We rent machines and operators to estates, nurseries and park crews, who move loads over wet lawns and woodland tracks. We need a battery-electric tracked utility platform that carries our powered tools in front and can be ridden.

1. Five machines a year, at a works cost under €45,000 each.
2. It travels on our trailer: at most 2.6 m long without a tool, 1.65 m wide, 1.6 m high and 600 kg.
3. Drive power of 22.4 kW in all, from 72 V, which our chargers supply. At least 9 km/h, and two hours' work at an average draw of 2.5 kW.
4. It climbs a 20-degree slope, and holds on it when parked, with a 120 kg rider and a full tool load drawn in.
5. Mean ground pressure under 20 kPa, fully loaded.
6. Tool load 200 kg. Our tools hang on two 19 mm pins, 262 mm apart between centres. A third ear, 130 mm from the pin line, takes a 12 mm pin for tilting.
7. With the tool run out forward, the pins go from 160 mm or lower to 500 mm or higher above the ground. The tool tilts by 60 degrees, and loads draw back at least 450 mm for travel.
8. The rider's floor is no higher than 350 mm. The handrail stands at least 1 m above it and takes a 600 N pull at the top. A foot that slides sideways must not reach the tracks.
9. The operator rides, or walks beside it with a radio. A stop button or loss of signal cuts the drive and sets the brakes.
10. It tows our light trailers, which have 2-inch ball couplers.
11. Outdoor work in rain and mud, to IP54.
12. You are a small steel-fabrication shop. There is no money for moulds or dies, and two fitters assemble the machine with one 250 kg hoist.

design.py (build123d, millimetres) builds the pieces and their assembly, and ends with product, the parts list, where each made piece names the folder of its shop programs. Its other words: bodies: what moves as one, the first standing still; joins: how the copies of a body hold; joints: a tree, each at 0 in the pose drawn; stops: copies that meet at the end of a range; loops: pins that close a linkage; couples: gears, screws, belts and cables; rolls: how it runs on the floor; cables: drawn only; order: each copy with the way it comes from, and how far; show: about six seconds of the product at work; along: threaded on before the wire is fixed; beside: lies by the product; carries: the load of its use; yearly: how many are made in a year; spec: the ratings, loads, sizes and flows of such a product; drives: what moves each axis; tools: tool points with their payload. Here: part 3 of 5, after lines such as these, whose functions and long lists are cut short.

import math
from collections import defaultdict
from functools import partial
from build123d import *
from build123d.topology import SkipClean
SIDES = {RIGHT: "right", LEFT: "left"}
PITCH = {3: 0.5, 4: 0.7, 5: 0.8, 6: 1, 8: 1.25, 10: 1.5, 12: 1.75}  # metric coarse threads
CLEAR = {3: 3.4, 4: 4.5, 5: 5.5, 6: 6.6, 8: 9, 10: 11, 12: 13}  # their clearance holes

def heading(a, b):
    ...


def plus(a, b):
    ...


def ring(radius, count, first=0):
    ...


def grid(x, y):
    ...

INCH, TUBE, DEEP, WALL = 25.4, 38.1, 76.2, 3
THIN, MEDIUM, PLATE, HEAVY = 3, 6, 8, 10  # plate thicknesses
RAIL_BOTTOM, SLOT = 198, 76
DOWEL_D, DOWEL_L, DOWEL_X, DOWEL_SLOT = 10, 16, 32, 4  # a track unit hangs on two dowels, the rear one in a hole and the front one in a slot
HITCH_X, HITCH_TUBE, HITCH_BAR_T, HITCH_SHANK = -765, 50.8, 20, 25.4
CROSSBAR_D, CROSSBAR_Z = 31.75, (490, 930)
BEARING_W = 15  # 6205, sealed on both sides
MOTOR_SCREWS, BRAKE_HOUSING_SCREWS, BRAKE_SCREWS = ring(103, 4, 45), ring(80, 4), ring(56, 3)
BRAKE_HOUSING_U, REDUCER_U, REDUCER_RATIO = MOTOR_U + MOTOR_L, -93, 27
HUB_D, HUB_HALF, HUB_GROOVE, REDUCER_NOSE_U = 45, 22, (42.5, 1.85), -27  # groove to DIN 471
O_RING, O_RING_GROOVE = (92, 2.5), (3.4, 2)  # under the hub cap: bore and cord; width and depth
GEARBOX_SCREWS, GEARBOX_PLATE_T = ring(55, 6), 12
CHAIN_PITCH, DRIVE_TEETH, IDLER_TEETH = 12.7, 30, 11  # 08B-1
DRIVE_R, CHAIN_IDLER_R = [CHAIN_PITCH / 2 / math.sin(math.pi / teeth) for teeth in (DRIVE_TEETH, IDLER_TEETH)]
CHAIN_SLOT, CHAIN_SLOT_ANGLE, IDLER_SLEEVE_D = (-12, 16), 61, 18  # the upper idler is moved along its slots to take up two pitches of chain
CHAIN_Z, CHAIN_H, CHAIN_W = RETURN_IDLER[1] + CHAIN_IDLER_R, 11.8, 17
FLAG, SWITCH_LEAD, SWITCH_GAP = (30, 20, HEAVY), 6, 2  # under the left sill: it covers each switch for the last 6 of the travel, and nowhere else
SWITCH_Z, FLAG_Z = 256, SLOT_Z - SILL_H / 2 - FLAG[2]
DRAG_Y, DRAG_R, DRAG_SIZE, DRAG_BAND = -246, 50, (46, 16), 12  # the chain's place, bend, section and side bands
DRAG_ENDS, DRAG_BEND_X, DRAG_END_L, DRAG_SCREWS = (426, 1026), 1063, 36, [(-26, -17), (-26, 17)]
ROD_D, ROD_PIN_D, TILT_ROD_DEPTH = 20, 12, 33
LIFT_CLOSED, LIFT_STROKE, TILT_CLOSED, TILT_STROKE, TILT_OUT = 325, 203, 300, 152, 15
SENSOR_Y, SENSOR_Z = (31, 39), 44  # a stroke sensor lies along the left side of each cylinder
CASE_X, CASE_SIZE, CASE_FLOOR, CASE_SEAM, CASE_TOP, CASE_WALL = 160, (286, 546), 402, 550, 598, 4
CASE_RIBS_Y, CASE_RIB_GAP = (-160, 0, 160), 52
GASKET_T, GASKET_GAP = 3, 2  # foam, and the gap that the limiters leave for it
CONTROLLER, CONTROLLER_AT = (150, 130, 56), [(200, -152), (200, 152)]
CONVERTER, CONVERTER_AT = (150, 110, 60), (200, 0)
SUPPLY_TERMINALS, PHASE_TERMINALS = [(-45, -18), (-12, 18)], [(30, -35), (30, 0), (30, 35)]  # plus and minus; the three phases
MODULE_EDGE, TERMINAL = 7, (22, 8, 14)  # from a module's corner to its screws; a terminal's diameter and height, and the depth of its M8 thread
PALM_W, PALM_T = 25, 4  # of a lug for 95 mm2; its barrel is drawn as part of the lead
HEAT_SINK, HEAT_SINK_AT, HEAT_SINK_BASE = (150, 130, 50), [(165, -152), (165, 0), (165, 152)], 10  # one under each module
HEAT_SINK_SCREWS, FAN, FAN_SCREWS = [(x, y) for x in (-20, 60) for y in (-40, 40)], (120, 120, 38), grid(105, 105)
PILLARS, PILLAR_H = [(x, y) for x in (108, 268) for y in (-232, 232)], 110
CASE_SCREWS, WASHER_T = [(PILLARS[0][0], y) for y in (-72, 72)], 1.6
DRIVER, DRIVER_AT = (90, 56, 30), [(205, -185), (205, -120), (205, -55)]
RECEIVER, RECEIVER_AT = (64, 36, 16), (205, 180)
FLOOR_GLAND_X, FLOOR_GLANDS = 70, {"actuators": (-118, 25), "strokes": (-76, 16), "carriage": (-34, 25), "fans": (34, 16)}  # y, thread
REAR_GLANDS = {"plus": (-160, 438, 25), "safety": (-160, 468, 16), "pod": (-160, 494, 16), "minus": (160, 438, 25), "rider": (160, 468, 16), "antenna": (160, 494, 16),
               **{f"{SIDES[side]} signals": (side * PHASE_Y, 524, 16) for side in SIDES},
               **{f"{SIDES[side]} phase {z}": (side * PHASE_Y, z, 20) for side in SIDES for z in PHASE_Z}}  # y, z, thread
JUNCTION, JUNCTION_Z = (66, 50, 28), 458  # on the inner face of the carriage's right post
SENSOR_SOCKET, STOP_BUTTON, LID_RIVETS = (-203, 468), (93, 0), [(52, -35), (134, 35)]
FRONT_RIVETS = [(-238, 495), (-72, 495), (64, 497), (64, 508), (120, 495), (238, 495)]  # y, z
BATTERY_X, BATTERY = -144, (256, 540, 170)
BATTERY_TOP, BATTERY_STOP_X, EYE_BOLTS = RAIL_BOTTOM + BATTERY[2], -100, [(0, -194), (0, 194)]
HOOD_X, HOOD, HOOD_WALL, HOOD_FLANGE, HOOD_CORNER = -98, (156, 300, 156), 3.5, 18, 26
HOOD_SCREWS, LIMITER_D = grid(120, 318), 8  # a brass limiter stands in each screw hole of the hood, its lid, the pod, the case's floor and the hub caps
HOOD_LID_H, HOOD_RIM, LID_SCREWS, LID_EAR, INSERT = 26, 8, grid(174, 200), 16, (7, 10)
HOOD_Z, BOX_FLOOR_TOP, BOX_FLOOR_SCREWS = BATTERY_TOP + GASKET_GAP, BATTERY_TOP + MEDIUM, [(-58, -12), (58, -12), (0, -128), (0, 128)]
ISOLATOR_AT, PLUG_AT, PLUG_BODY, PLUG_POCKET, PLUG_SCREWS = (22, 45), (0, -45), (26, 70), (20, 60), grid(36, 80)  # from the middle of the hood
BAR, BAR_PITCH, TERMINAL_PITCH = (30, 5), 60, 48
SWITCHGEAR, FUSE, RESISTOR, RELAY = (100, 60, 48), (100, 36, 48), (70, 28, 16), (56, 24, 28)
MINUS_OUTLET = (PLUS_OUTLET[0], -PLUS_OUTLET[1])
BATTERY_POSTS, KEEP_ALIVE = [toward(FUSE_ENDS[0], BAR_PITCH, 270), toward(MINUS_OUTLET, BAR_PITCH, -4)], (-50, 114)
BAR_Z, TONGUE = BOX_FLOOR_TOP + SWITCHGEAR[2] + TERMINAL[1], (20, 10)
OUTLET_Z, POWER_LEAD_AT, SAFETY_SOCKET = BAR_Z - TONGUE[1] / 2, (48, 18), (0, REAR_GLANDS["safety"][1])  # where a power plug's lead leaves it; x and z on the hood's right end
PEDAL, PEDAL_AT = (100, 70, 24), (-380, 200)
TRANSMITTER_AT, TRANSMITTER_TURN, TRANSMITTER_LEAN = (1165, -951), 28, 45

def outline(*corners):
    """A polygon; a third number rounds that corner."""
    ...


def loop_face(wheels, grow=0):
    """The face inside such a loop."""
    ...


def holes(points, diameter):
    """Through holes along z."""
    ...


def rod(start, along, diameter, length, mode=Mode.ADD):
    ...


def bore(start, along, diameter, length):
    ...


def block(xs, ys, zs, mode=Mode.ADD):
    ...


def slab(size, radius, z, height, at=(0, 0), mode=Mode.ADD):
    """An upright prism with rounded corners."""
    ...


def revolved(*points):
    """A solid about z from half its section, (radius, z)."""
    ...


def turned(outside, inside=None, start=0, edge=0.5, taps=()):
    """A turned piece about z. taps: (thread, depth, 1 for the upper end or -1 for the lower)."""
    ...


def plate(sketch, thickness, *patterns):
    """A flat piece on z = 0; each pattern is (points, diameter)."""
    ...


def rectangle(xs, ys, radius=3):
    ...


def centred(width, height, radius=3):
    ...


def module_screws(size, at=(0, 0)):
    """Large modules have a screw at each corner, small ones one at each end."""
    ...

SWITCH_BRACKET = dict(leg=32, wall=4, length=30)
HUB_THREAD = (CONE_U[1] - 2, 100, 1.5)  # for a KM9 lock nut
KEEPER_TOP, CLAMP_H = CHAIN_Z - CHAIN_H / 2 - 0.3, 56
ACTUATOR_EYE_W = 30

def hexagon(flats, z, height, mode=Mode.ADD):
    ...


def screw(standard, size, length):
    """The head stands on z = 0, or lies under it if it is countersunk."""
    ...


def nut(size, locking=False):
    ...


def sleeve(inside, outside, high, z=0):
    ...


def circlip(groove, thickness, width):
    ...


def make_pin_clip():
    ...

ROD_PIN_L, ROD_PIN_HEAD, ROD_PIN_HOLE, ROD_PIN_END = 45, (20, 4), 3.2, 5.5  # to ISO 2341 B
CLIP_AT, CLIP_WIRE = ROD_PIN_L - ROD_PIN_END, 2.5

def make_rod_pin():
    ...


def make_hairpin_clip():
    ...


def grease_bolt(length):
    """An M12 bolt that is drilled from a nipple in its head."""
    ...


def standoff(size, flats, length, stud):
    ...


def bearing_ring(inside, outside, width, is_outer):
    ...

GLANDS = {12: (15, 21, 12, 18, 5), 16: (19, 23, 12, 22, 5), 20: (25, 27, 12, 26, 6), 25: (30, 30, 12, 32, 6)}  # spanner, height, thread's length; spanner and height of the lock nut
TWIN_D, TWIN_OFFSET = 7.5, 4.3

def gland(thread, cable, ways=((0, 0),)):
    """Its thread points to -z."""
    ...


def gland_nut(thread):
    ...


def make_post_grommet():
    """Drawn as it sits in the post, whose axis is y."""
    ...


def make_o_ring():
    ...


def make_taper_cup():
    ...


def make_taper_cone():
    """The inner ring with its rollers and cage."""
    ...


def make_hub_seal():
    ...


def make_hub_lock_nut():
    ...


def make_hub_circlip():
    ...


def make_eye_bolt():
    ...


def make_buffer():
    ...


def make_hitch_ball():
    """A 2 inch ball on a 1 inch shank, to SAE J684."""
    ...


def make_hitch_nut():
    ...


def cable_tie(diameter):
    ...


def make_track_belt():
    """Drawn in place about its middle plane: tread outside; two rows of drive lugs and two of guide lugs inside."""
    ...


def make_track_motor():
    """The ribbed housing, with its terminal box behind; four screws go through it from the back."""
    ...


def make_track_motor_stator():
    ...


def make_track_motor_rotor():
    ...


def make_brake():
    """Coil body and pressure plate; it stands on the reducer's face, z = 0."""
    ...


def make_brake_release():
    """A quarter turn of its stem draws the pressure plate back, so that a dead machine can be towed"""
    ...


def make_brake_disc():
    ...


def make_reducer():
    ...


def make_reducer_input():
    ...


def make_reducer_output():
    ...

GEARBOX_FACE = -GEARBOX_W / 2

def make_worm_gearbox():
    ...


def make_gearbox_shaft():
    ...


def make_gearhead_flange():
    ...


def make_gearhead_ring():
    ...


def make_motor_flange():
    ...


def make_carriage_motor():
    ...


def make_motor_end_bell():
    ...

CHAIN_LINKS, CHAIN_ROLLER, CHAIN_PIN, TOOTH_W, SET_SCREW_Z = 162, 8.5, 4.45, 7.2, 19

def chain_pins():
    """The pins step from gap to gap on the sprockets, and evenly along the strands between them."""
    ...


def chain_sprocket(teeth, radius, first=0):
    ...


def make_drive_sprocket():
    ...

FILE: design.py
def make_torque_limiter():
    """Hub, two linings, pressure plate, disc spring and nut. It slips at 3.5 kN of chain pull, and so spares worm, chain and mount when the tracks push the tool"""
    tooth = TOOTH_W / 2
    with BuildPart() as hub:
        add(revolved((12.5, 26), (32, 26), (32, 12), (45, 12), (45, tooth), (22, tooth), (22, -tooth), (45, -tooth), (45, -10.5), (41, -10.5), (41, -12), (28, -14.5), (22, -14.5), (22, -24), (12.5, -24)))
        hexagon(55, -22.5, 8)
        Hole(12.5)
        block((0, 15.8), (-4, 4), (-24, 26), Mode.SUBTRACT)
        bore((0, 0, SET_SCREW_Z), (0, 1, 0), 8, 33)
    return hub.part


def chain_idler(hole):
    with BuildPart() as part:
        add(chain_sprocket(IDLER_TEETH, CHAIN_IDLER_R))
        Cylinder(hole / 2 + 4, TUBE - 0.6)
        Hole(hole / 2)
    return part.part


def chain_link(between, over, pin, length):
    """Two waisted plates, on rollers or on pins."""
    ends = [(side * CHAIN_PITCH / 2, 0) for side in SIDES]
    with BuildPart() as link:
        with BuildSketch():
            SlotCenterToCenter(CHAIN_PITCH, CHAIN_H)
            with Locations(*[(0, side * 11) for side in SIDES]):
                Circle(CHAIN_PITCH / 2, mode=Mode.SUBTRACT)
        extrude(amount=over / 2, both=True)
        Box(3 * CHAIN_PITCH, CHAIN_H, between, mode=Mode.SUBTRACT)
        with Locations(*ends):
            Cylinder(pin / 2, length)
        if pin == CHAIN_ROLLER:
            holes(ends, CHAIN_PIN + 0.4)
    return link.part.solid()


def make_chain():
    pins, links = chain_pins(), (chain_link(7.75, 11.3, CHAIN_ROLLER, 7.75), chain_link(11.4, 14.5, CHAIN_PIN, CHAIN_W))
    return Part(Compound([Pos((a[0] + b[0]) / 2, (a[1] + b[1]) / 2) * Rot(0, 0, heading(a, b)) * links[k % 2] for k, (a, b) in enumerate(zip(pins, pins[1:] + pins[:1]))]).wrapped)


# ---- Electro-hydraulic actuators: the foot eye is the origin, the rod runs along z
def actuator(closed, motor_at, motor_top):
    top = closed - 32
    with BuildPart() as body:
        with BuildSketch(Plane.XZ):
            add(outline((-15, -15, 14), (15, -15, 14), (15, 24), (-15, 24)))
        extrude(amount=ACTUATOR_EYE_W / 2, both=True)
        extrude(Pos(0, 0, 24) * loop_face([((0, 0), 30), (motor_at, 38)]), amount=92)  # pump, valves and reservoir
        rod((0, 0, 24), (0, 0, 1), 50, top - 24)
        rod((0, 0, top - 14), (0, 0, 1), 54, 12)  # gland with rod seal and wiper
        with Locations((*motor_at, 116)):
            add(revolved((0, 0), (41, 0), (41, 12), (37, 12), (37, motor_top - 128, 5), (16, motor_top - 122), (14, motor_top - 116), (0, motor_top - 116)))
        for point in ring(36, 4, 45):
            rod((*plus(motor_at, point), 116), (0, 0, 1), 11, 20)
        bore((0, -20, 0), (0, 1, 0), 12, 40)
        bore((0, 0, 34), (0, 0, 1), 36.1, top - 56)
        bore((0, 0, 34), (0, 0, 1), ROD_D + 0.1, top)
    return body.part


def actuator_rod(closed, stroke, tip):
    """The origin is the cross hole; the piston is at the far end."""
    with BuildPart() as part:
        rod((0, 0, 34 - closed), (0, 0, 1), 36, closed - 88 - stroke)
        rod((0, 0, 34 - closed), (0, 0, 1), ROD_D, closed - 34 + tip)
        chamfer(part.faces().sort_by(Axis.Z)[-1].edges(), 1)
        bore((-ROD_D, 0, 0), (1, 0, 0), ROD_PIN_D + 0.1, 2 * ROD_D)
    return part.part


def stroke_sensor(closed):
    """It reads a magnet in the piston through the cylinder's wall."""
    top = closed - 50
    with BuildPart() as sensor:
        block((-8, 8), SENSOR_Y, (SENSOR_Z, top))
        for z in (130, top - 12):
            block((-8, 8), (0, SENSOR_Y[0]), (z, z + 12))
        bore((0, 0, 0), (0, 0, 1), 50, closed)
    return sensor.part


LIFT_MOTOR_AT, LIFT_MOTOR_TOP, TILT_MOTOR_AT, TILT_MOTOR_TOP = (82, 0), 262, (0, -64), 262


def make_lift_actuator():
    return actuator(LIFT_CLOSED, LIFT_MOTOR_AT, LIFT_MOTOR_TOP)


def make_lift_rod():
    return actuator_rod(LIFT_CLOSED, LIFT_STROKE, 36)


def make_tilt_rod():
    return actuator_rod(TILT_CLOSED, TILT_STROKE, 13)


def make_tilt_actuator():
    return actuator(TILT_CLOSED, TILT_MOTOR_AT, TILT_MOTOR_TOP)


# ---- The case; its origin is under the middle of its floor
SEAM, LID_H = CASE_SEAM - CASE_FLOOR, CASE_TOP - CASE_SEAM
CASE_HALF, CASE_CORNER, RIM = CASE_SIZE[0] / 2, 32, 6
HINGE_AT = (CASE_HALF + 14, SEAM)
HINGE_Y = (CASE_RIBS_Y[0], CASE_RIBS_Y[2])
PANEL_Z, PANEL_SCREWS, PANEL_RIVETS = 83, grid(76, 76), [(-35, 0), (-12, 9), (2, 6), (2, 15), (10, 15), (29, 9)]
VENT_AT = (226, 52)


def in_case(point):
    return point[0] - CASE_X, point[1]


def case_shell(z, height, round_end, edge):
    """Half of the case, closed at its lower (0) or upper (-1) end."""
    inner = [size - 2 * CASE_WALL for size in CASE_SIZE]
    with BuildPart() as room:
        slab(inner, CASE_CORNER - CASE_WALL, z + CASE_WALL * (round_end == 0), height - CASE_WALL)
        fillet(room.edges().group_by(Axis.Z)[round_end], edge - CASE_WALL)
    with BuildPart() as shell:
        slab(CASE_SIZE, CASE_CORNER, z, height)
        fillet(shell.edges().group_by(Axis.Z)[round_end], edge)
        slab([size + 2 * RIM for size in CASE_SIZE], CASE_CORNER + RIM, SEAM - 9 * (round_end == 0), 9)
        for y in HINGE_Y:  # the latches click into these grooves
            block((-CASE_HALF - 3, -CASE_HALF), (y - 21, y + 21), [SEAM + (1 if round_end else -1) * z for z in (8.2, 9)], Mode.SUBTRACT)
        add(room.part, mode=Mode.SUBTRACT)
    return shell.part


def rivet_head(at, along, diameter=5):
    with Locations(Plane(origin=at, z_dir=along).location):
        add(revolved((0, -1), (diameter / 2, -1), (diameter / 2, 1.2, 1), (0, 1.2)))


def make_case():
    with BuildPart() as case:
        add(case_shell(0, SEAM, 0, 16))
        for y in HINGE_Y:
            for end in (-1, 1):  # ribs that guard the hinges in front and the latches behind
                for side in SIDES:
                    rib = outline((end * (CASE_HALF - 2), 12), (end * (CASE_HALF + 12), 12, 6), (end * (CASE_HALF + 14), SEAM - 9), (end * (CASE_HALF - 2), SEAM - 9))
                    extrude(Plane.XZ.offset(-y - side * CASE_RIB_GAP / 2) * rib, amount=3, both=True)
            for side in SIDES:
                rod((HINGE_AT[0], y + side * 16, SEAM), (0, side, 0), 15, 20)
                block((CASE_HALF + RIM + 0.5, HINGE_AT[0] + 6), (y + side * 16, y + side * 36), (SEAM - 22, SEAM))
                block((CASE_HALF - 1, HINGE_AT[0]), (y + side * 16, y + side * 36), (SEAM - 22, SEAM - 9))
            bore((HINGE_AT[0], y - 40, SEAM), (0, 1, 0), 5, 80)
        for size, at in [(CONVERTER, CONVERTER_AT), *[(CONTROLLER, at) for at in CONTROLLER_AT]]:
            slab((size[0] + 2, size[1] + 2), 4, 0, CASE_WALL + 4, in_case(at), Mode.SUBTRACT)
        for point in PILLARS + CASE_SCREWS:
            bore((*in_case(point), 0), (0, 0, 1), LIMITER_D, CASE_WALL)
        for y, thread in FLOOR_GLANDS.values():
            bore((FLOOR_GLAND_X - CASE_X, y, 0), (0, 0, 1), thread + 0.2, CASE_WALL)
        for y, z, thread in REAR_GLANDS.values():
            bore((-CASE_HALF, y, z - CASE_FLOOR), (1, 0, 0), thread + 0.2, CASE_WALL)
        bore((CASE_HALF, SENSOR_SOCKET[0], SENSOR_SOCKET[1] - CASE_FLOOR), (-1, 0, 0), 16.2, CASE_WALL)
        rod((CASE_HALF, *VENT_AT), (1, 0, 0), 28, 5)  # pressure vent
        for y, z in PANEL_SCREWS:
            bore((CASE_HALF, y, PANEL_Z + z), (-1, 0, 0), CLEAR[4], CASE_WALL)
        for y, z in FRONT_RIVETS:
            rivet_head((CASE_HALF, y, z - CASE_FLOOR), (1, 0, 0))
        block((CASE_HALF - 1, CASE_HALF + 2), (94, 112), (98, 120))  # a moulded pad
    return case.part


def make_case_lid():
    top, edge = SEAM + LID_H, 22
    with BuildPart() as lid:
        add(case_shell(SEAM, LID_H, -1, edge))
        for end in (-1, 1):
            for y in CASE_RIBS_Y:
                short = end < 0 and y == 0  # these two end at the button's ring
                reach = end * (CASE_HALF - (30 if short else 62))
                rib = outline((reach, top - 1), (reach, top + 4), (end * (CASE_HALF + 5), top + 4, edge + 4), (end * (CASE_HALF + 5), SEAM + 8), (end * (CASE_HALF - 2), SEAM + 8), (end * (CASE_HALF - 2), top - 1, edge - 2))
                for side in SIDES:
                    extrude(Plane.XZ.offset(-y - side * CASE_RIB_GAP / 2) * rib, amount=2.5, both=True)
                if not short:
                    block((reach, reach + end * 5), (y - CASE_RIB_GAP / 2, y + CASE_RIB_GAP / 2), (top - 1, top + 4))
            for x in (-84, 0, 84):  # gussets on the rim at each end
                wall = CASE_SIZE[1] / 2
                extrude(Plane.YZ.offset(x) * outline((end * (wall - 1), SEAM + 8), (end * (wall + RIM - 1), SEAM + 8), (end * (wall - 1), SEAM + 22)), amount=2.5, both=True)
        for point in LID_RIVETS:
            rivet_head((*in_case(point), top), (0, 0, 1), 7)
        for y in HINGE_Y:
            rod((HINGE_AT[0], y - 15, SEAM), (0, 1, 0), 15, 30)
            extrude(Plane.XZ.offset(-y) * outline((CASE_HALF - 1, SEAM + 1), (HINGE_AT[0] + 4, SEAM + 1), (CASE_HALF + 8, SEAM + 24), (CASE_HALF - 1, SEAM + 26)), amount=15, both=True)
            bore((HINGE_AT[0], y - 40, SEAM), (0, 1, 0), 5, 80)
        bore((*in_case(STOP_BUTTON), top), (0, 0, -1), 22, CASE_WALL)
    return lid.part


def make_case_latch():
    """It clips over both rims; the origin is on the seam, at the rims' edge."""
    with BuildPart() as latch:
        with BuildSketch(Plane.XZ):
            Polygon((3, 9), (4, 8.3), (5.5, 9), (5.5, 11.5), (-4, 11.5), (-4, -40), (-1, -40), (-1, -11.5), (5.5, -11.5), (5.5, -9), (4, -8.3), (3, -9), (0, -9), (0, 9), align=None)
        extrude(amount=20, both=True)
    return latch.part


def make_connector_panel():
    with BuildPart() as panel:
        add(plate(centred(108, 104, 4), THIN, (PANEL_SCREWS, CLEAR[4])))
        for point in PANEL_RIVETS:
            rivet_head((*point, THIN), (0, 0, 1), 3)
    return panel.part


# ---- Electrical units
def terminal(point, z, height=TERMINAL[1]):
    rod((*point, z), (0, 0, 1), TERMINAL[0], height)
    bore((*point, z + height), (0, 0, -1), 8, TERMINAL[2])


def module(size, screw_size, fins=0, terminals=()):
    """A housed unit on a base with screw ears."""
    length, width, height = size
    with BuildPart() as unit:
        slab(size, 4, 0, 4)
        slab((length - 4 * MODULE_EDGE, width - 2), 5, 4, height - 4)
        for k in range(fins):
            y = (k - (fins - 1) / 2) * (width - 16) / fins
            block((-length / 2 + 24, length / 2 - 24), (y - 2, y + 2), (height - 8, height), Mode.SUBTRACT)
        for point in terminals:
            terminal(point, height)
        holes(module_screws(size), CLEAR[screw_size])
    return unit.part


def make_heat_sink():
    """Its base lies on z = 0, and its fins run along x; two of them are thick, for the fan's screws."""
    length, width, height = HEAT_SINK
    with BuildPart() as sink:
        block((-length / 2, length / 2), (-width / 2, width / 2), (0, HEAT_SINK_BASE))
        for y, thick in [(8 * k, 2) for k in (-8, *range(-5, 6), 8)] + [(y, 8) for _, y in FAN_SCREWS[:2]]:
            block((-length / 2, length / 2), (y - thick / 2, y + thick / 2), (HEAT_SINK_BASE, height))
        for point in HEAT_SINK_SCREWS:
            bore((*point, 0), (0, 0, 1), 5, HEAT_SINK_BASE - 1)
        for point in FAN_SCREWS:
            bore((*point, height), (0, 0, -1), 4, 14)
    return sink.part


def make_fan():
    """It draws through its guard and blows toward -z; frame and rotor are one piece"""
    height = FAN[2]
    with BuildPart() as fan:
        slab(FAN, 6, 0, height + 2)
        Hole(58)
        rod((0, 0, 0), (0, 0, 1), 48, height - 4)
        with Locations(*[Rot(0, 0, 360 * k / 7) * Pos(39, 0, height / 2) * Rot(35, 0, 0) for k in range(7)]):
            Box(34, 26, 1.5)
        for z in (0, height):  # struts, and the spokes of the guard
            block((-59, 59), (-2, 2), (z, z + 2))
            block((-2, 2), (-59, 59), (z, z + 2))
        for diameter in range(16, 112, 16):
            add(sleeve(diameter - 2, diameter + 2, 2, height))
        holes(FAN_SCREWS, CLEAR[4])
    return fan.part


def under_hood(point):
    return plus(point, (HOOD_X - BATTERY_X, 0))


def make_battery():
    top = BATTERY[2]
    with BuildPart() as pack:
        slab(BATTERY, 10, 0, top)
        for point in BATTERY_POSTS:
            terminal(under_hood(point), top, BAR_Z - BATTERY_TOP)
        rod((*under_hood(KEEP_ALIVE), top), (0, 0, 1), 14, 18)  # the socket of its fused 24 V output
        for point in HOOD_SCREWS + BOX_FLOOR_SCREWS:  # blind bosses in its lid
            bore((*under_hood(point), top), (0, 0, -1), 6, 14)
        for point in EYE_BOLTS:
            bore((*point, top), (0, 0, -1), 8, 16)
    return pack.part


SWITCH_TERMINALS, KEY_SHAFT = [(side * TERMINAL_PITCH / 2, 0) for side in SIDES], (8, 16)  # the square shaft's width, and how far it stands in the key
KEY_BARREL = HOOD_WALL + 34


def make_isolator():
    """It stands on the box's floor; its insulated shaft reaches up into the key, which lifts off with the lid."""
    with BuildPart() as switch:
        add(module(SWITCHGEAR, 5, terminals=SWITCH_TERMINALS))
        block(*[(-KEY_SHAFT[0] / 2, KEY_SHAFT[0] / 2)] * 2, (SWITCHGEAR[2], HOOD_Z + HOOD[2] - KEY_BARREL + KEY_SHAFT[1] - BOX_FLOOR_TOP))
    return switch.part


def make_branch_fuse():
    """Its tongue is clamped under a terminal's bolt."""
    with BuildPart() as fuse:
        block((-8, 16), (-8, 8), (0, WASHER_T))
        slab((22, 20), 3, 0, 22, (25, 0))
        Hole(4.2)
    return fuse.part


OUTLET_REACH = HOOD[1] / 2 - MINUS_OUTLET[1]


def make_power_socket():
    """Its sealed flange lies on z = 0; the bar is bolted on its tongue, from +y."""
    width, thickness = TONGUE
    with BuildPart() as socket:
        add(revolved((0, -12), (12.5, -12), (12.5, 0), (18, 0), (18, 4), (10, 4), (10, 5.5), (9.4, 5.5), (9.4, 8.1), (10, 8.1), (10, 24), (9, 26), (0, 26)))
        block((-width / 2, width / 2), (-thickness / 2, thickness / 2), (-OUTLET_REACH - 11, 0))
        bore((0, thickness / 2, -OUTLET_REACH), (0, -1, 0), 8, thickness)
    return socket.part


def make_power_plug():
    """Angled and latching; its lead leaves along x."""
    with BuildPart() as plug:
        add(revolved((0, 4), (15, 4), (15, 34, 4), (0, 34)))
        rod((0, 0, POWER_LEAD_AT[1]), (1, 0, 0), 24, POWER_LEAD_AT[0])
        bore((0, 0, 4), (0, 0, 1), 20.1, 22)
        block((-16, -12), (-5, 5), (4, 26), Mode.SUBTRACT)  # the latch is an arm of its skirt
        for side in SIDES:
            block((-16, 0), (side * 4, side * 5), (4, 26), Mode.SUBTRACT)
        extrude(Plane.XZ * outline((-10.5, 6), (-10, 6), (-9.5, 7.5), (-9.5, 8), (-10.5, 8)), amount=1.5, both=True)
    return plug.part


def make_drag_chain_end():
    """The chain's side bands begin at x = 0, and its leads pass between the cheeks."""
    width, height = DRAG_SIZE
    with BuildPart() as end:
        block((-DRAG_END_L, 0), (-width / 2, width / 2), (0, 3))
        for side in SIDES:
            block((-14, 0), (side * (width / 2 - DRAG_BAND + 2), side * width / 2), (0, height))
        holes(DRAG_SCREWS, CLEAR[4])
    return end.part


def panel_device(head, panel):
    """A 22 mm device: the head stands on z = 0, its nut and contacts lie under the panel."""
    with BuildPart() as device:
        add(head)
        rod((0, 0, 0), (0, 0, -1), 22, panel + 34)
    return device.part


def make_panel_nut():
    return sleeve(22, 30, 6)


def make_stop_button():
    with BuildPart() as head:
        add(revolved((0, 0), (25, 0), (25, 6), (21, 13, 5), (0, 15)))
        extrude(Plane.XZ * rectangle((-21, 21), (8, 23), 5), amount=6, both=True)  # the grip that twists it free
    return panel_device(head.part, CASE_WALL)


def make_stop_ring():
    return sleeve(50.4, 74, 2)


def make_rear_stop_button():
    return panel_device(revolved((0, 0), (15, 0), (15, 14), (20, 16), (20, 28, 6), (0, 30)), HOOD_WALL)


def key_head(width, height):
    with BuildPart() as head:
        rod((0, 0, 0), (0, 0, 1), 30, 8)
        rod((0, 0, 8), (0, 0, 1), 14, height - 20)
        extrude(Plane.XZ * rectangle((-width / 2, width / 2), (height - 16, height), 5), amount=5, both=True)
    return head.part


def make_isolator_key():
    half = KEY_SHAFT[0] / 2 + 0.3
    with BuildPart() as key:
        add(panel_device(key_head(42, 46), HOOD_WALL))
        block((-half, half), (-half, half), (-KEY_BARREL, KEY_SHAFT[1] + 4 - KEY_BARREL), Mode.SUBTRACT)
    return key.part


def make_selector():
    return panel_device(key_head(28, 24), HOOD_WALL)


def make_joystick():
    return panel_device(revolved((0, 0), (15, 0), (15, 4), (6, 16), (6, 20), (10, 22), (10, 28, 3), (0, 28)), HOOD_WALL)


def make_charging_socket():
    """Its flange is screwed to the lid, on a gasket."""
    with BuildPart() as socket:
        slab(PLUG_BODY, 2, -40, 40)
        slab((48, 92), 5, 0, 4)
        holes(PLUG_SCREWS, CLEAR[4])
        slab(PLUG_POCKET, 1, -20, 24, mode=Mode.SUBTRACT)
        block((-5, 5), [side * (PLUG_POCKET[1] / 2 + 0.6) for side in SIDES], (-20, -16), Mode.SUBTRACT)
    return socket.part


def make_service_plug():
    """It seals the socket, and an arm at each end of its tongue latches in it; the handle is a loop."""
    end = PLUG_POCKET[1] / 2 - 0.1
    with BuildPart() as plug:
        slab(PLUG_BODY, 3, 4, 5)
        slab((PLUG_POCKET[0] - 0.2, 2 * end - 8), 1, -19, 23)
        for side in SIDES:
            latch = [(end - 1.5, 4), (end - 1.5, -19), (end, -19), (end + 0.6, -17.2), (end + 0.6, -16.6), (end, -16), (end, 4)]
            extrude(Plane.YZ * outline(*[(side * y, z) for y, z in latch]), amount=4, both=True)
        extrude(Plane.YZ * rectangle((-52, 52), (6, 42), 12), amount=5, both=True)
        extrude(Plane.YZ * rectangle((-42, 42), (15, 33), 6), amount=5, both=True, mode=Mode.SUBTRACT)
    return plug.part


def make_sensor_socket():
    with BuildPart() as socket:
        rod((0, 0, 0), (0, 0, -1), 16, 12)
        hexagon(20, 0, 4)
        rod((0, 0, 4), (0, 0, 1), 12, 10)
    return socket.part


def make_sensor_plug():
    """Angled M12 plug, to IEC 61076-2-101; its lead leaves along -y."""
    with BuildPart() as plug:
        rod((0, 0, 6), (0, 0, 1), 15, 32)
        rod((0, 0, 30), (0, -1, 0), 13, 32)
        bore((0, 0, 6), (0, 0, 1), 12, 8)
    return plug.part


SWITCH_REACH = FLAG_Z - SWITCH_GAP - SWITCH_Z + SWITCH_BRACKET["wall"]


def make_limit_switch():
    with BuildPart() as switch:
        rod((0, 0, -22), (0, 0, 1), 12, 22 + SWITCH_REACH)
        hexagon(17, -4, 4)
    return switch.part


ANTENNA_SCREWS, ANTENNA_SEAT = (-21.5, 21.5), 9


def clamp_half(side):
    with BuildPart() as half:
        add(sleeve(CROSSBAR_D, 56, 16, -8))
        block((-side * 30, side * 0.5), (-30, 30), (-8, 8), Mode.SUBTRACT)
        for y in ANTENNA_SCREWS:
            bore((0, y, 0), (side, 0, 0), 5 if side > 0 else CLEAR[5], 30)
            if side < 0:
                bore((-ANTENNA_SEAT, y, 0), (-1, 0, 0), 9.5, 20)
    return half.part


def make_antenna():
    """z runs along the crossbar, x forward, y down."""
    with BuildPart() as antenna:
        block((28, 32), (-32, 2), (-34, 58))
        extrude(Plane.XZ.offset(6) * outline((28, -34), (52, -34, 4), (62, 60, 20), (58, 140, 5), (44, 140, 5), (28, 58)), amount=-9)
        for z in (-22, 10, 46):
            rod((32, -24, z), (1, 0, 0), 7, 2)
    return antenna.part


# ---- Transmitter: x to the operator's right, y up its face from the tips of its feet
TX, TX_Y, TX_BACK, TX_FACE = (182, 160), 94, -8, 36
TX_STICKS, TX_HEAD_HALF, TX_HEAD_Y, TX_HEAD_RISE = [(-59, 124), (59, 124)], 68, (172, 245), 20
TX_REST_X, TX_REST, TX_SCREEN = 147, (76, 146), (100, 38)
TX_STAND_Y, TX_WIRE = 150, 5
TX_SCREEN_PLANE = Plane(origin=(0, sum(TX_HEAD_Y) / 2 + 3, TX_FACE + TX_HEAD_RISE / 2 + 3 * TX_HEAD_RISE / (TX_HEAD_Y[1] - TX_HEAD_Y[0])), x_dir=(1, 0, 0), z_dir=(0, -TX_HEAD_RISE, TX_HEAD_Y[1] - TX_HEAD_Y[0]))


def make_transmitter():
    top, (low, high) = TX_FACE, TX_HEAD_Y
    with BuildPart() as body:
        slab(TX, 28, TX_BACK, top - TX_BACK, (0, TX_Y))
        fillet(body.edges().group_by(Axis.Z)[-1], 5)
        head = outline((low - 12, TX_BACK), (high + 4, 10, 6), (high + 4, top + TX_HEAD_RISE - 4), (high, top + TX_HEAD_RISE), (low, top), (low - 12, top))
        extrude(Plane.YZ * head, amount=TX_HEAD_HALF, both=True)
        extrude(TX_SCREEN_PLANE * centred(*TX_SCREEN, 2), amount=-1.5, mode=Mode.SUBTRACT)
        block((-92, 92), (86, 87), (top - 0.6, top), Mode.SUBTRACT)  # the seam of the key panel
        for side in SIDES:
            block((side * 71, side * 89), (0, 40), (0, 18))  # feet
        for at in TX_STICKS:
            slab((56, 62), 4, top - 3, 5, at)
            with Locations((*at, top - 12)):
                add(revolved((0, 14), (0, 8), (12, 6), (13, 0), (16, 0), (17, 9), (20, 9), (21, 0), (25, 0), (25, 14)), mode=Mode.SUBTRACT)
        for at in [(x, y) for x in (-14, 14) for y in (147, 166)]:  # knobs
            rod((*at, top), (0, 0, 1), 12, 12)
        for x in (-61, -45, 45, 61):  # toggles
            rod((x, 163, top - 3), (0, 0, 1), 11, 7)
            rod((x, 163, top), (0, -1, 4), 4, 20)
        for at, diameter in [((62, 44), 33), ((52, 70), 8), ((73, 70), 8), ((38, 55), 8), ((-60, 75), 20)]:  # dial, keys and the cap of a socket
            rod((*at, top), (0, 0, 1), diameter, 3)
        slab((19, 17), 2, top, 2, (0, 61))
        for point in ring(6, 6):  # loudspeaker
            bore((*plus(point, (-53, 55)), top), (0, 0, -1), 2, 2)
        rod((-46, high, 24), (0, 1, 0), 13, 28)  # folding aerial
        rod((-46, high + 22, 22), (-1, -1, 5), 13, 66)
    return body.part


def make_transmitter_display():
    return plate(centred(*TX_SCREEN, 2), 1.5)


def make_transmitter_stick():
    return revolved((0, 0), (3, 0), (3, 18), (5, 18), (5, 36, 2), (0, 36))


def make_transmitter_tray():
    with BuildPart() as tray:
        slab((TX_REST[0] + 8, TX_REST[1] + 12), 16, 0, 5)
        block((TX[0] / 2 - TX_REST_X, -TX_REST[0] / 2 - 2), (-40, 40), (-4, 5))
    return tray.part


def make_transmitter_rest():
    with BuildPart() as rest:
        slab(TX_REST, 12, 5, 28)
        fillet(rest.edges().group_by(Axis.Z)[-1], 9)
    return rest.part


def wire_loop(reach, half):
    with BuildPart() as loop:
        with BuildLine() as path:
            FilletPolyline((0, -half), (reach, -half), (reach, half), (0, half), radius=12)
        with BuildSketch(Plane(origin=(0, -half, 0), z_dir=(1, 0, 0))):
            Circle(TX_WIRE / 2)
        sweep(path=path.line)
    return loop.part


def make_transmitter_guard():
    return wire_loop(24, 22)


def make_transmitter_stand():
    # It folds out behind, down to the floor
    lean = math.radians(TRANSMITTER_LEAN)
    return wire_loop(TX_BACK + (TX_STAND_Y * math.sin(lean) - TX_WIRE / 2) / math.cos(lean), 55)


# ======================================================================================================================
# The list of pieces
# ======================================================================================================================
STRONG, SHAFT, TOUGH, ALUMINIUM = "structural steel S355", "steel C45", "alloy steel 42CrMo4", "aluminium 6061-T6"  # 42CrMo4 is bought quenched and tempered
MILL_SCALE, LINK_GREY, PALE, BLACK, BRIGHT, CAST = "#45434b paint", "#655d60 paint", "#c6cbd4 paint", "#232328 paint", "zinc steel", "#a9aeba paint"
DARK_PLASTIC, CASE_PLASTIC, RED_PLASTIC = "#2a2a2f plastic", "#37363d plastic", "#b3242b plastic"
PIECES, MAKERS = {}, {}


def made(material, finish, *names):
    for name in names:
        folder = name.lower().replace(" ", "_").replace("-", "_")
        PIECES[name], MAKERS[name] = {"folder": folder, "material": material, "finish": finish}, globals()["make_" + folder]


def bought(name, sold_as, maker, finish=None, material=None, grams=None, **words):
    given = {"bought": sold_as, "finish": finish, "material": material, "grams": grams, **words}
    PIECES[name], MAKERS[name] = {word: value for word, value in given.items() if value}, maker


def thread(male, size, start, along, length, pitch=None):
    return {"male": male, "d": size, "pitch": pitch or PITCH[size], "from": list(start), "to": [p + a * length for p, a in zip(start, along)]}


UP, DOWN, AHEAD, BEHIND = (0, 0, 1), (0, 0, -1), (1, 0, 0), (-1, 0, 0)

made(STRONG, MILL_SCALE, "Lower rail", "Upright rail sleeve", "Cross rail sleeve", "Upper rail", "Rail strip", "Rail back plate", "Rail gusset", "Upper rail plug", "Lower rail plug", "Rail end plate", "Cross member", "Centre tube",
     "Return lug", "Idler arm", "Gearbox lug", "Gearbox plate", "Outrigger", "Outrigger flange", "Nose drop", "Nose outrigger", "Nose flange", "Battery tray", "Tray post", "Stop post", "Switch bracket",
     "Strap post", "Battery stop", "Cable saddle", "Deck joist", "Handrail", "Crossbar",
     "Deck bearer", "Deck tail tube", "Deck gusset", "Deck", "Deck guard", "Draw tube", "Hitch bar", "Handrail foot", "Hold-down foot", "Battery strap",
     "Carriage sill", "Carriage post", "Post cap", "Carriage brace", "Top cross tube", "Low cross tube", "Inner pivot plate", "Outer pivot plate", "Leg lug", "Lug back",
     "Actuator bracket", "Actuator boss", "Anchor plate", "Roller stub", "Chain comb", "Chain keeper", "Switch flag", "Drag chain tray", "Drag chain lug", "Pod plate")
made(TOUGH, MILL_SCALE, "Hold-down axle")
made(STRONG, LINK_GREY, "Upper link", "Lower arm", "Front leg", "Rear leg", "Tool plate")
made(TOUGH, LINK_GREY, "Apex block", "Tilt bar")
made(STRONG, "steel", "Pivot boss", "Pivot collar", "Wheel axle")
made(STRONG, PALE, "Outer side plate", "Inner side plate", "Hub stay", "Hold-down box", "Hold-down box cap", "Hold-down bracket")

made(STRONG, BLACK, "Outer nose plate", "Inner nose plate", "Tension block", "Tension cover", "Tie tube")
made("aluminium A356", BLACK, "Sprocket")
made(SHAFT, BRIGHT, "Idler axle", "Sprocket hub", "Idler pin", "Idler sleeve", "Pivot sleeve")
made(SHAFT, "blackened steel", "Carriage roller")
made(TOUGH, BRIGHT, "Hub shaft", "Actuator pin")
made("phosphor bronze", "bronze", "Pivot bush")
made("acetal (POM)", "#333236 plastic", "Road wheel", "Rear idler")
made(ALUMINIUM, "aluminium", "Wheel cap", "Hold-down sleeve", "Hub housing", "Case tray", "Case shelf", "Power box floor")
made(ALUMINIUM, BLACK, "Brake housing", "Hold-down collar", "Hold-down spacer")
made(ALUMINIUM, "black anodised aluminium", "Wheel hub")
made("copper", "tinned copper", "Bus bar")
made("PA12", DARK_PLASTIC, "Hub cap", "Power box hood", "Hood lid", "Rider pod")
made("rubber EPDM", "black rubber", "Battery pad")
made("foam", "black rubber", "Case gasket", "Hood gasket", "Lid gasket", "Pod gasket")  # closed-cell EPDM
made("FR4", "green", "Control board")
PIECES["Hub shaft"]["threads"] = [thread(True, HUB_D, (0, 0, HUB_THREAD[0]), UP, HUB_THREAD[1] - HUB_THREAD[0], HUB_THREAD[2])]

# Every screw that has thread lock in its name is set with medium thread lock.
SCREWS = {"Wheel screw, thread lock": ("ISO7380", 10, 25), "Roller screw, thread lock": ("ISO7380", 10, 16), "Axle bolt, thread lock": ("ISO4017", 10, 20),
          "Flange bolt, thread lock": ("ISO4762", 8, 16), "Short bolt, thread lock": ("ISO4017", 8, 12), "Drive bolt, thread lock": ("ISO4017", 8, 20),
          "Sprocket bolt, thread lock": ("ISO4017", 12, 30), "Trunnion bolt, thread lock": ("greased", 12, 20), "Gearbox bolt, thread lock": ("ISO4017", 12, 30),
          "Gearbox screw, thread lock": ("ISO4762", 8, 25), "Idler bolt": ("ISO4017", 12, 70), "Panel screw": ("ISO4762", 4, 16), "Pedal screw": ("ISO4762", 5, 16), "Junction screw": ("ISO4762", 3, 8),
          "Set screw, thread lock": ("ISO4026", 8, 16), "Antenna screw": ("ISO4762", 5, 20), "Hub screw, thread lock": ("ISO4762", 8, 30), "Hub cap screw": ("ISO7380", 6, 12),
          "Brake housing screw, thread lock": ("ISO4762", 8, 50), "Brake screw, thread lock": ("ISO4762", 6, 50), "Cover screw, thread lock": ("ISO4762", 8, 20),
          "Hold-down foot screw": ("ISO4017", 8, 50), "Handrail bolt": ("ISO4017", 10, 100), "Clamp screw, thread lock": ("ISO4017", 5, 70),
          "Rear pivot bolt, thread lock": ("greased", 12, 50), "Front pivot bolt": ("greased", 12, 60), "Leg pivot bolt": ("greased", 12, 70),
          "Floor screw, thread lock": ("ISO4762", 6, 16), "Hood screw": ("ISO4762", 6, 16), "Tray screw, thread lock": ("ISO10642", 8, 20), "Shelf screw": ("ISO7380", 6, 12),
          "Module screw, thread lock": ("ISO4762", 5, 12), "Box screw, thread lock": ("ISO4762", 5, 10), "Small screw": ("ISO4762", 4, 8), "Board screw": ("ISO4762", 3, 6),
          "Motor screw, thread lock": ("ISO4762", 6, 90), "Heat sink screw, thread lock": ("ISO10642", 5, 16), "Fan screw, thread lock": ("ISO4762", 4, 50), "Terminal bolt": ("ISO4017", 8, 16),
          "Short terminal bolt": ("ISO4017", 8, 12), "Long terminal bolt": ("ISO4017", 8, 20), "Cover stud, thread lock": ("ROD", 8, 40)}
for name, (standard, size, length) in SCREWS.items():
    if standard == "greased":
        bought(name, f"greaseable hexagon bolt M12 x {length}, 8.8, with nipple, zinc plated", partial(grease_bolt, length), BRIGHT, "steel", round(17 + 0.8 * length), threads=[thread(True, size, (0, 0, 0), DOWN, length)])
    else:
        bought(name, f"{standard} M{size}x{length}", partial(screw, standard, size, length), BRIGHT)
ROD_L = 220
bought("Tension rod, thread lock", f"ROD M12x{ROD_L}", partial(screw, "ROD", 12, ROD_L), BRIGHT)
bought("Tension nut", "ISO4032 M12", partial(nut, 12), BRIGHT)
bought("Dowel", f"ISO2338 {DOWEL_D}x{DOWEL_L}", partial(turned, [(DOWEL_D, DOWEL_L)], edge=1))
bought("Lid insert", f"INSERT M6x{INSERT[1]}", partial(sleeve, 6, *INSERT, -INSERT[1]), "brass")
bought("Eye bolt", "eye bolt DIN580 M8, 140 kg, steel C15E, zinc-plated", make_eye_bolt, BRIGHT, "forged steel C15E", 47, threads=[thread(True, 8, (0, 0, 0), DOWN, 13)])
for size in (4, 5, 8, 10, 12):
    bought(f"Lock nut M{size}", f"ISO10511 M{size}", partial(nut, size, True), BRIGHT)
bought("Washer M8", "ISO7089 M8", partial(sleeve, 8.4, 16, 1.6), "brass")
bought("Roller washer", "large or penny washer ISO7093 M10, 30 x 2.5, zinc steel", partial(sleeve, 10.5, 30, 2.5), BRIGHT, "steel", 12)
bought("Terminal washer", "ISO7089 M8", partial(sleeve, 8.4, 16, WASHER_T), BRIGHT)
bought("Cable lug", "tubular cable lug 95 mm2 for M8, tinned", partial(sleeve, 8.4, PALM_W, PALM_T), BRIGHT, "copper", 16)
bought("Washer M12", "ISO7089 M12", partial(sleeve, 13, 24, 2.5), BRIGHT)
bought("Pivot washer", "large or penny washer ISO7093 M12, 37 x 3, zinc steel", partial(sleeve, 13, 37, 3), BRIGHT, "steel", 22)
bought("Washer M6", "ISO7089 M6", partial(sleeve, 6.4, 12, WASHER_T), BRIGHT)
bought("Washer M5", "ISO7089 M5", partial(sleeve, 5.3, 10, 1), BRIGHT)
bought("Washer M4", "ISO7089 M4", partial(sleeve, 4.3, 9, 0.8), BRIGHT)
bought("Limiter", "knurled compression limiter for M6, 8 x 4, brass", partial(sleeve, 6.4, LIMITER_D, 4), "brass", "brass", 0.6)
bought("Long limiter", "knurled compression limiter for M6, 8 x 6, brass", partial(sleeve, 6.4, LIMITER_D, 4 + GASKET_GAP), "brass", "brass", 0.9)
bought("Keeper spacer", f"round steel spacer for M5, 8 x {CLAMP_H}, zinc plated", partial(sleeve, 5.3, 8, CLAMP_H), BRIGHT, "steel", 12)
bought("Hub cap O-ring", "ORING {}x{}".format(*O_RING), make_o_ring, "black rubber", "rubber NBR")
bought("Pin clip", "DIN6799 10", make_pin_clip, BRIGHT)
bought("Rod pin", f"clevis pin {ROD_PIN_D} x {ROD_PIN_L} with cross hole, hardened, zinc plated", make_rod_pin, BRIGHT, TOUGH, 48)
bought("Hairpin clip", f"R-clip {CLIP_WIRE} mm for a {ROD_PIN_D} mm pin, zinc plated", make_hairpin_clip, BRIGHT, "spring steel", 4, flexible=True)
bought("Wheel bearing inner ring", "BEARING 6205", partial(bearing_ring, 25, 33.6, BEARING_W, False))
bought("Wheel bearing outer ring", "BEARING 6205", partial(bearing_ring, 33.7, 52, BEARING_W, True))
bought("Roller bearing inner ring", "BEARING 6205", partial(bearing_ring, 25, 33.6, BEARING_W, False))
bought("Roller bearing outer ring", "BEARING 6205", partial(bearing_ring, 33.7, 52, BEARING_W, True))
for name in ("Wheel circlip", "Roller circlip"):
    bought(name, "bore circlip DIN 472 52 x 2, groove 55 x 2.15", partial(circlip, 55, 2, 4.7), "blackened steel", "spring steel", 9, flexible=True)
TAPER = "taper roller bearing 30209, 45 x 85 x 20.75"
bought("Hub bearing cup", TAPER, make_taper_cup, "steel", "bearing steel 100Cr6", 158)
bought("Hub bearing cone", TAPER, make_taper_cone, "steel", "bearing steel 100Cr6", 322)
bought("Hub seal", "rotary shaft seal 60 x 85 x 8, type A, nbr", make_hub_seal, "black rubber", "rubber NBR", 32)
bought("Hub lock nut", "self-locking slotted lock nut KM9, M45 x 1.5", make_hub_lock_nut, "steel", "steel", 120, threads=[thread(False, HUB_D, (0, 0, 0), UP, 10, HUB_THREAD[2])])
bought("Hub circlip", "shaft circlip DIN 471 45 x 1.75, groove 42.5 x 1.85", make_hub_circlip, "blackened steel", "spring steel", 7, flexible=True)
bought("Buffer", "rubber stop buffer 16 x 16, M6 stud", make_buffer, "black rubber", "rubber NR", 8, threads=[thread(True, 6, (0, 0, 0), DOWN, 8)])
bought("Hitch ball", "hitch ball 2 inch, 1 inch shank", make_hitch_ball, "chrome", "forged steel", 1000, threads=[thread(True, HITCH_SHANK, (0, 0, -15), DOWN, 35, 1.81)])
bought("Hitch nut", "prevailing torque nut 1-14 UNS", make_hitch_nut, BRIGHT, "steel", 130, threads=[thread(False, HITCH_SHANK, (0, 0, 0), UP, 22, 1.81)])
bought("Pillar", "male-female hexagon standoff M6 x 110 + 16", partial(standoff, 6, 10, PILLAR_H, 16), BRIGHT, "steel", 73, threads=[thread(True, 6, (0, 0, -1.5), DOWN, 14.5), thread(False, 6, (0, 0, PILLAR_H), DOWN, 12)])
bought("Board standoff", "male-female hexagon standoff M3 x 10 + 6, 5.5 across flats, brass", partial(standoff, 3, 5.5, 10, 6), "brass", "brass", 2, threads=[thread(True, 3, (0, 0, -0.75), DOWN, 5.25), thread(False, 3, (0, 0, 10), DOWN, 6)])
for name, size, holds, maker, grams in (("Gland M12", 12, "long thread, cable 3.5 to 7 mm", partial(gland, 12, 5), 4), ("Gland M16", 16, "long thread, cable 4.5 to 10 mm", partial(gland, 16, 9.6), 7),
                                        ("Gland M20", 20, "long thread, cable 7 to 13 mm", partial(gland, 20, 11), 13), ("Gland M25", 25, "long thread, cable 9 to 17 mm", partial(gland, 25, 17), 20),
                                        ("Twin gland", 25, "long thread, insert for two cables of 7 to 8 mm", partial(gland, 25, TWIN_D, [(0, side * TWIN_OFFSET) for side in SIDES]), 22)):
    bought(name, f"cable gland M{size} x 1.5, {holds}, nylon, IP68", maker, DARK_PLASTIC, "PA6", grams, threads=[thread(True, size, (0, 0, 0), DOWN, GLANDS[size][2], 1.5)])
for size, grams in ((16, 1.3), (20, 1.9), (25, 2.8)):
    bought(f"Gland nut M{size}", f"gland lock nut M{size} x 1.5, nylon", partial(gland_nut, size), DARK_PLASTIC, "PA6", grams, threads=[thread(False, size, (0, 0, 0), UP, GLANDS[size][4], 1.5)])
bought("Grommet 12", "rubber grommet for a 12 mm hole, 12 x 8, 2.5 mm panel", make_post_grommet, "black rubber", "rubber", 1.2, flexible=True)
bought("Cable tie", "cable tie 4.5 x 200, black", partial(cable_tie, TUBE), DARK_PLASTIC, "PA6", 1, flexible=True)
bought("Long cable tie", "cable tie 4.5 x 360, black", partial(cable_tie, 90), DARK_PLASTIC, "PA6", 2, flexible=True)
bought("Panel nut", "panel nut M22 x 1", make_panel_nut, DARK_PLASTIC, "PA6", 3, threads=[thread(False, 22, (0, 0, 0), UP, 6, 1)])

bought("Track belt", "endless rubber track belt 330 x 82.5 x 55, cord reinforced", make_track_belt, "#3d383b rubber", "rubber NR", 27000)
TRACK_MOTOR = "permanent-magnet motor 72 V 11.2 kW, 32 N m to 3340 rpm, 3600 rpm at most, with encoder and winding thermistor"
bought("Track motor", TRACK_MOTOR, make_track_motor, "#8b8f9b paint", "aluminium", 5000)
bought("Track motor stator", TRACK_MOTOR, make_track_motor_stator, "copper", "electrical steel and copper", 4600)
bought("Track motor rotor", TRACK_MOTOR, make_track_motor_rotor, "steel", "steel and magnets", 3200)
BRAKE = "spring-applied brake 23 N m, 24 V, bore 20, 128 x 48.4"
bought("Brake", BRAKE, make_brake, BRIGHT, "mild steel S235", 2344)
bought("Brake disc", BRAKE, make_brake_disc, BLACK, "steel hub, aluminium disc with linings", 255)
bought("Brake release", "hand release cam for the brake, sealed, M12 x 1.5", make_brake_release, BRIGHT, "steel", 40, threads=[thread(True, 12, (0, 0, 0), DOWN, 18, 1.5)])
REDUCER = "planetary reducer 27:1, two stages, 900 N m, 1400 N m peak, oil filled, splined hollow output 45 on its own bearings"
bought("Reducer", REDUCER, make_reducer, BLACK, "steel", 9000,
       threads=[thread(False, 8, (*p, REDUCER_U), UP, 16) for p in BRAKE_HOUSING_SCREWS] + [thread(False, 6, (*p, REDUCER_U), UP, 9.5) for p in BRAKE_SCREWS])
bought("Reducer input", REDUCER, make_reducer_input, "steel", "steel", 350)
bought("Reducer output", REDUCER, make_reducer_output, "steel", "steel", 3400)
GEARMOTOR = "worm gear motor 24 V 600 W, planetary and worm gearbox 150:1, self-locking, 135 N m, with encoder and suppressor"
bought("Worm gearbox", GEARMOTOR, make_worm_gearbox, CAST, "aluminium", 4900, threads=[thread(False, 8, (x, GEARBOX_FACE, z), (0, 1, 0), 15) for x, z in GEARBOX_SCREWS])
bought("Gearbox shaft", GEARMOTOR, make_gearbox_shaft, "blackened steel", "steel", 800)
bought("Gearhead flange", GEARMOTOR, make_gearhead_flange, "aluminium", "aluminium", 600)
bought("Gearhead ring", GEARMOTOR, make_gearhead_ring, BLACK, "steel", 2400)
bought("Motor flange", GEARMOTOR, make_motor_flange, "aluminium", "aluminium", 500)
bought("Carriage motor", GEARMOTOR, make_carriage_motor, BLACK, "steel and copper", 2200)
bought("Motor end bell", GEARMOTOR, make_motor_end_bell, "aluminium", "aluminium", 350)
LIMITER_UNIT = "friction torque limiter 90, set to 210 N m, bore 25, keyway 8, with sprocket 08B-1, 30 teeth"
bought("Drive sprocket", LIMITER_UNIT, make_drive_sprocket, "blackened steel", SHAFT, 560)
bought("Torque limiter", LIMITER_UNIT, make_torque_limiter, "blackened steel", "steel", 1150, threads=[thread(False, 8, (0, 12.5, SET_SCREW_Z), (0, 1, 0), 19)])
bought("Chain idler", "idler sprocket 08B-1, 11 teeth, bronze bushed, bore 12", partial(chain_idler, 12), "blackened steel", SHAFT, 120)
bought("Tension idler", "idler sprocket 08B-1, 11 teeth, bronze bushed, bore 18", partial(chain_idler, IDLER_SLEEVE_D), "blackened steel", SHAFT, 135)
bought("Chain", f"roller chain 08B-1, simplex, {CHAIN_LINKS} pitches", make_chain, "blackened steel", "steel", 1440)
LIFT_UNIT = "electro-hydraulic linear actuator 24 V 560 W, 16 kN, stroke 203, with load-holding and relief valves, suppressor and stroke sensor"
TILT_UNIT = "electro-hydraulic linear actuator 24 V 560 W, 10 kN, stroke 152, with load-holding and relief valves, suppressor and stroke sensor"
bought("Lift actuator", LIFT_UNIT, make_lift_actuator, "#2c2b31 paint", "aluminium", 5600)
bought("Lift rod", LIFT_UNIT, make_lift_rod, "chrome", "stainless steel", 1000)
bought("Tilt actuator", TILT_UNIT, make_tilt_actuator, "#2c2b31 paint", "aluminium", 5200)
bought("Tilt rod", TILT_UNIT, make_tilt_rod, "chrome", "stainless steel", 1000)
bought("Lift sensor", LIFT_UNIT, partial(stroke_sensor, LIFT_CLOSED), DARK_PLASTIC, "PA6", 60)
bought("Tilt sensor", TILT_UNIT, partial(stroke_sensor, TILT_CLOSED), DARK_PLASTIC, "PA6", 55)
bought("Drag chain end", "end bracket of a drag chain 46 x 16, bend radius 50", make_drag_chain_end, DARK_PLASTIC, "PA6-GF30", 14)

bought("Case", "moulded equipment case 550 x 290 x 195, base with pressure vent, openings cut", make_case, CASE_PLASTIC, "PP", 1700)
bought("Case lid", "moulded equipment case 550 x 290 x 195, lid with seal", make_case_lid, CASE_PLASTIC, "PP", 1000)
bought("Case hinge pin", "ISO2338 5x70", partial(sleeve, 0, 5, 70))
bought("Case latch", "clip latch for the equipment case", make_case_latch, DARK_PLASTIC, "PA6", 15)
bought("Connector panel", "blank connector panel 108 x 104 with gasket", make_connector_panel, "#1c1d24 paint", "aluminium", 90)


def terminal_threads(points, z):
    return [thread(False, 8, (*p, z), DOWN, TERMINAL[2]) for p in points]


bought("Traction controller", "motor controller 72 V 250 A, CAN", partial(module, CONTROLLER, 5, terminals=SUPPLY_TERMINALS + PHASE_TERMINALS), BLACK, "aluminium", 1700,
       threads=terminal_threads(SUPPLY_TERMINALS + PHASE_TERMINALS, CONTROLLER[2] + TERMINAL[1]))
bought("Converter", "DC converter 72 V to 24 V, 1500 W, CAN, with current limit and fused outputs", partial(module, CONVERTER, 5, fins=8), "aluminium", "aluminium", 1500)
bought("Heat sink", "extruded heat sink 150 x 130 x 50, 15 fins, black anodised, tapped", make_heat_sink, "black anodised aluminium", "aluminium", 1230,
       threads=[thread(False, 5, (*p, 0), UP, HEAT_SINK_BASE - 1) for p in HEAT_SINK_SCREWS] + [thread(False, 4, (*p, HEAT_SINK[2]), DOWN, 14) for p in FAN_SCREWS])
bought("Fan", "axial fan 120 x 120 x 38, 24 V 12 W, 185 m3/h, IP68, with finger guard", make_fan, DARK_PLASTIC, "PBT-GF30", 330)
bought("Reversing driver", "DC motor driver 24 V 60 A, reversing, CAN", partial(module, DRIVER, 4, fins=5), "#27458c paint", "aluminium", 170)
bought("Receiver", "radio receiver 2.4 GHz, S.BUS, 5 V, with antenna socket", partial(module, RECEIVER, 4), DARK_PLASTIC, "ABS", 25)
INSULATOR, SWITCH_THREADS = "PA6-GF30 V0", terminal_threads(SWITCH_TERMINALS, SWITCHGEAR[2] + TERMINAL[1])
bought("Contactor", "main contactor 100 V 500 A, coil 24 V", partial(module, SWITCHGEAR, 5, terminals=SWITCH_TERMINALS), DARK_PLASTIC, INSULATOR, 450, threads=SWITCH_THREADS)
bought("Main fuse", "fuse 400 A 125 V in holder", partial(module, FUSE, 5, terminals=SWITCH_TERMINALS), DARK_PLASTIC, INSULATOR, 220, threads=SWITCH_THREADS)
bought("Isolator", "battery isolator switch 100 V 400 A, base mounted, with shaft and auxiliary contact", make_isolator, DARK_PLASTIC, INSULATOR, 480, threads=SWITCH_THREADS)
bought("Precharge resistor", "precharge resistor 100 ohm 50 W", partial(module, RESISTOR, 5), "brass", "aluminium", 35)
bought("Precharge relay", "precharge relay 125 V 10 A, coil 24 V, with 2 A fuse", partial(module, RELAY, 5), DARK_PLASTIC, INSULATOR, 45)
for name, amperes in (("Charging fuse", 60), ("Converter fuse", 30)):
    bought(name, f"terminal-mounted fuse {amperes} A 125 V, for M8", make_branch_fuse, DARK_PLASTIC, INSULATOR, 35)
bought("Power socket", "single-pole panel socket 400 A, keyed, touch-proof, IP67, M25 x 1.5", make_power_socket, DARK_PLASTIC, INSULATOR, 130,
       threads=[thread(True, 25, (0, 0, 0), DOWN, 12, 1.5), thread(False, 8, (0, TONGUE[1] / 2, -OUTLET_REACH), (0, -1, 0), TONGUE[1])])
bought("Power plug", "single-pole plug 400 A, angled, latching, keyed, IP67, for 95 mm2", make_power_plug, DARK_PLASTIC, INSULATOR, 110)
bought("Battery", "lithium battery 72 V 84 Ah, 6000 Wh, with protection board, thermistors and fused 24 V keep-alive output", make_battery, BLACK, "lithium cells in a steel box", 46000,
       threads=[thread(False, 6, (*under_hood(p), BATTERY[2]), DOWN, 14) for p in HOOD_SCREWS + BOX_FLOOR_SCREWS] + [thread(False, 8, (*p, BATTERY[2]), DOWN, 16) for p in EYE_BOLTS]
       + terminal_threads(map(under_hood, BATTERY_POSTS), BAR_Z - RAIL_BOTTOM))
BARREL = [thread(True, 22, (0, 0, -1), DOWN, 20, 1)]
bought("Stop button", "emergency stop button 22 mm, latching, with lit ring, 24 V 6 A", make_stop_button, "#34364a plastic", "PA6", 60, threads=BARREL)
bought("Stop button ring", "emergency stop button 22 mm, latching, with lit ring, 24 V 6 A", make_stop_ring, "#d6efe6 plastic", "PC", 10)
bought("Rider stop button", "emergency stop button 22 mm, mushroom, 24 V 6 A", make_rear_stop_button, RED_PLASTIC, "PA6", 55, threads=BARREL)
bought("Selector", "selector switch 22 mm, radio or rider, 24 V", make_selector, DARK_PLASTIC, "PA6", 45, threads=BARREL)
bought("Joystick", "thumb joystick 22 mm, two axes, Hall effect, spring centred, 5 V, IP67", make_joystick, DARK_PLASTIC, "PA6", 40, threads=BARREL)
bought("Isolator key", "cover-coupled key handle 22 mm for the isolator, IP65", make_isolator_key, RED_PLASTIC, INSULATOR, 60, threads=BARREL)
bought("Charging socket", "flanged battery socket 100 V 80 A, touch-proof, IP67, with gasket", make_charging_socket, DARK_PLASTIC, "PC V0", 150)
bought("Charging plug", "latching blind plug with handle for the battery socket, IP67", make_service_plug, RED_PLASTIC, "PC V0", 70)
bought("Sensor socket", "M12 circular panel socket, 5 pins, IP67", make_sensor_socket, "nickel", "brass", 22, threads=[thread(True, 16, (0, 0, 0), DOWN, 12, 1.5), thread(True, 12, (0, 0, 4), UP, 10, 1)])
for name, finish in (("Sensor plug", "#d9c23a plastic"), ("Safety plug", DARK_PLASTIC)):
    bought(name, "M12 circular plug, angled, 5 pins, IP67", make_sensor_plug, finish, "TPU", 18, threads=[thread(False, 12, (0, 0, 6), UP, 8, 1)])
bought("Limit switch", "inductive proximity sensor M12 x 1, 24 V, range 4 mm", make_limit_switch, "nickel", "brass", 30, threads=[thread(True, 12, (0, 0, 0), UP, SWITCH_REACH, 1)])
bought("Junction box", "sealed junction box with eight terminals, 24 V 40 A", partial(module, JUNCTION, 3), DARK_PLASTIC, "PA6", 70)
bought("Foot switch", "rider presence foot switch 24 V, IP67", partial(module, PEDAL, 5), BLACK, "aluminium", 260)
bought("Antenna clamp", "clamp-on antenna 2.4 GHz", partial(clamp_half, 1), "aluminium", "aluminium", 32, threads=[thread(False, 5, (0.5, y, 0), AHEAD, 14) for y in ANTENNA_SCREWS])
bought("Antenna clamp cap", "cap of the antenna's tube clamp", partial(clamp_half, -1), "aluminium", "aluminium", 30)
bought("Antenna", "clamp-on antenna 2.4 GHz", make_antenna, "#4a4a52 plastic", "ASA", 70)
RADIO = "radio transmitter 2.4 GHz, two sticks, with hand rests"
bought("Transmitter", RADIO, make_transmitter, "#3c4052 plastic", "ABS", 900)
bought("Transmitter display", RADIO, make_transmitter_display, "#b4d0ee plastic", "glass", 15)
bought("Transmitter stick", RADIO, make_transmitter_stick, "aluminium", "aluminium", 5)
bought("Transmitter tray", RADIO, make_transmitter_tray, "#8f8c98 plastic", "acrylic", 110)
bought("Transmitter rest", RADIO, make_transmitter_rest, DARK_PLASTIC, "PU foam", 40)
bought("Transmitter guard", RADIO, make_transmitter_guard, "chrome", "steel", 15)
bought("Transmitter stand", RADIO, make_transmitter_stand, "chrome", "steel", 55)


# ======================================================================================================================
# Where each copy stands, what it moves with, and when it goes in
# ======================================================================================================================
PLACES, BODIES = defaultdict(list), defaultdict(list, frame=[])
JOINS, JOINTS, LOOPS, COUPLES, DRIVES, STOPS, WHEELS = [], [], [], [], [], [], []


def copy_of(piece, place, body="frame"):
    PLACES[piece].append(place)
    BODIES[body].append(f"{piece}-{len(PLACES[piece])}")
    return BODIES[body][-1]


def join(how, piece, *others):
    JOINS.extend([piece, other, how] for other in others)


def hinge(name, on, point, y=0, moves=None, **words):
    JOINTS.append({"name": name, "type": "hinge", "on": on, "moves": moves or name, "at": [point[0], y, point[1]], "axis": [0, 1, 0], **words})


def close_loop(first, second, point, y):
    LOOPS.append({"between": [first, second], "at": [point[0], y, point[1]], "axis": [0, 1, 0]})
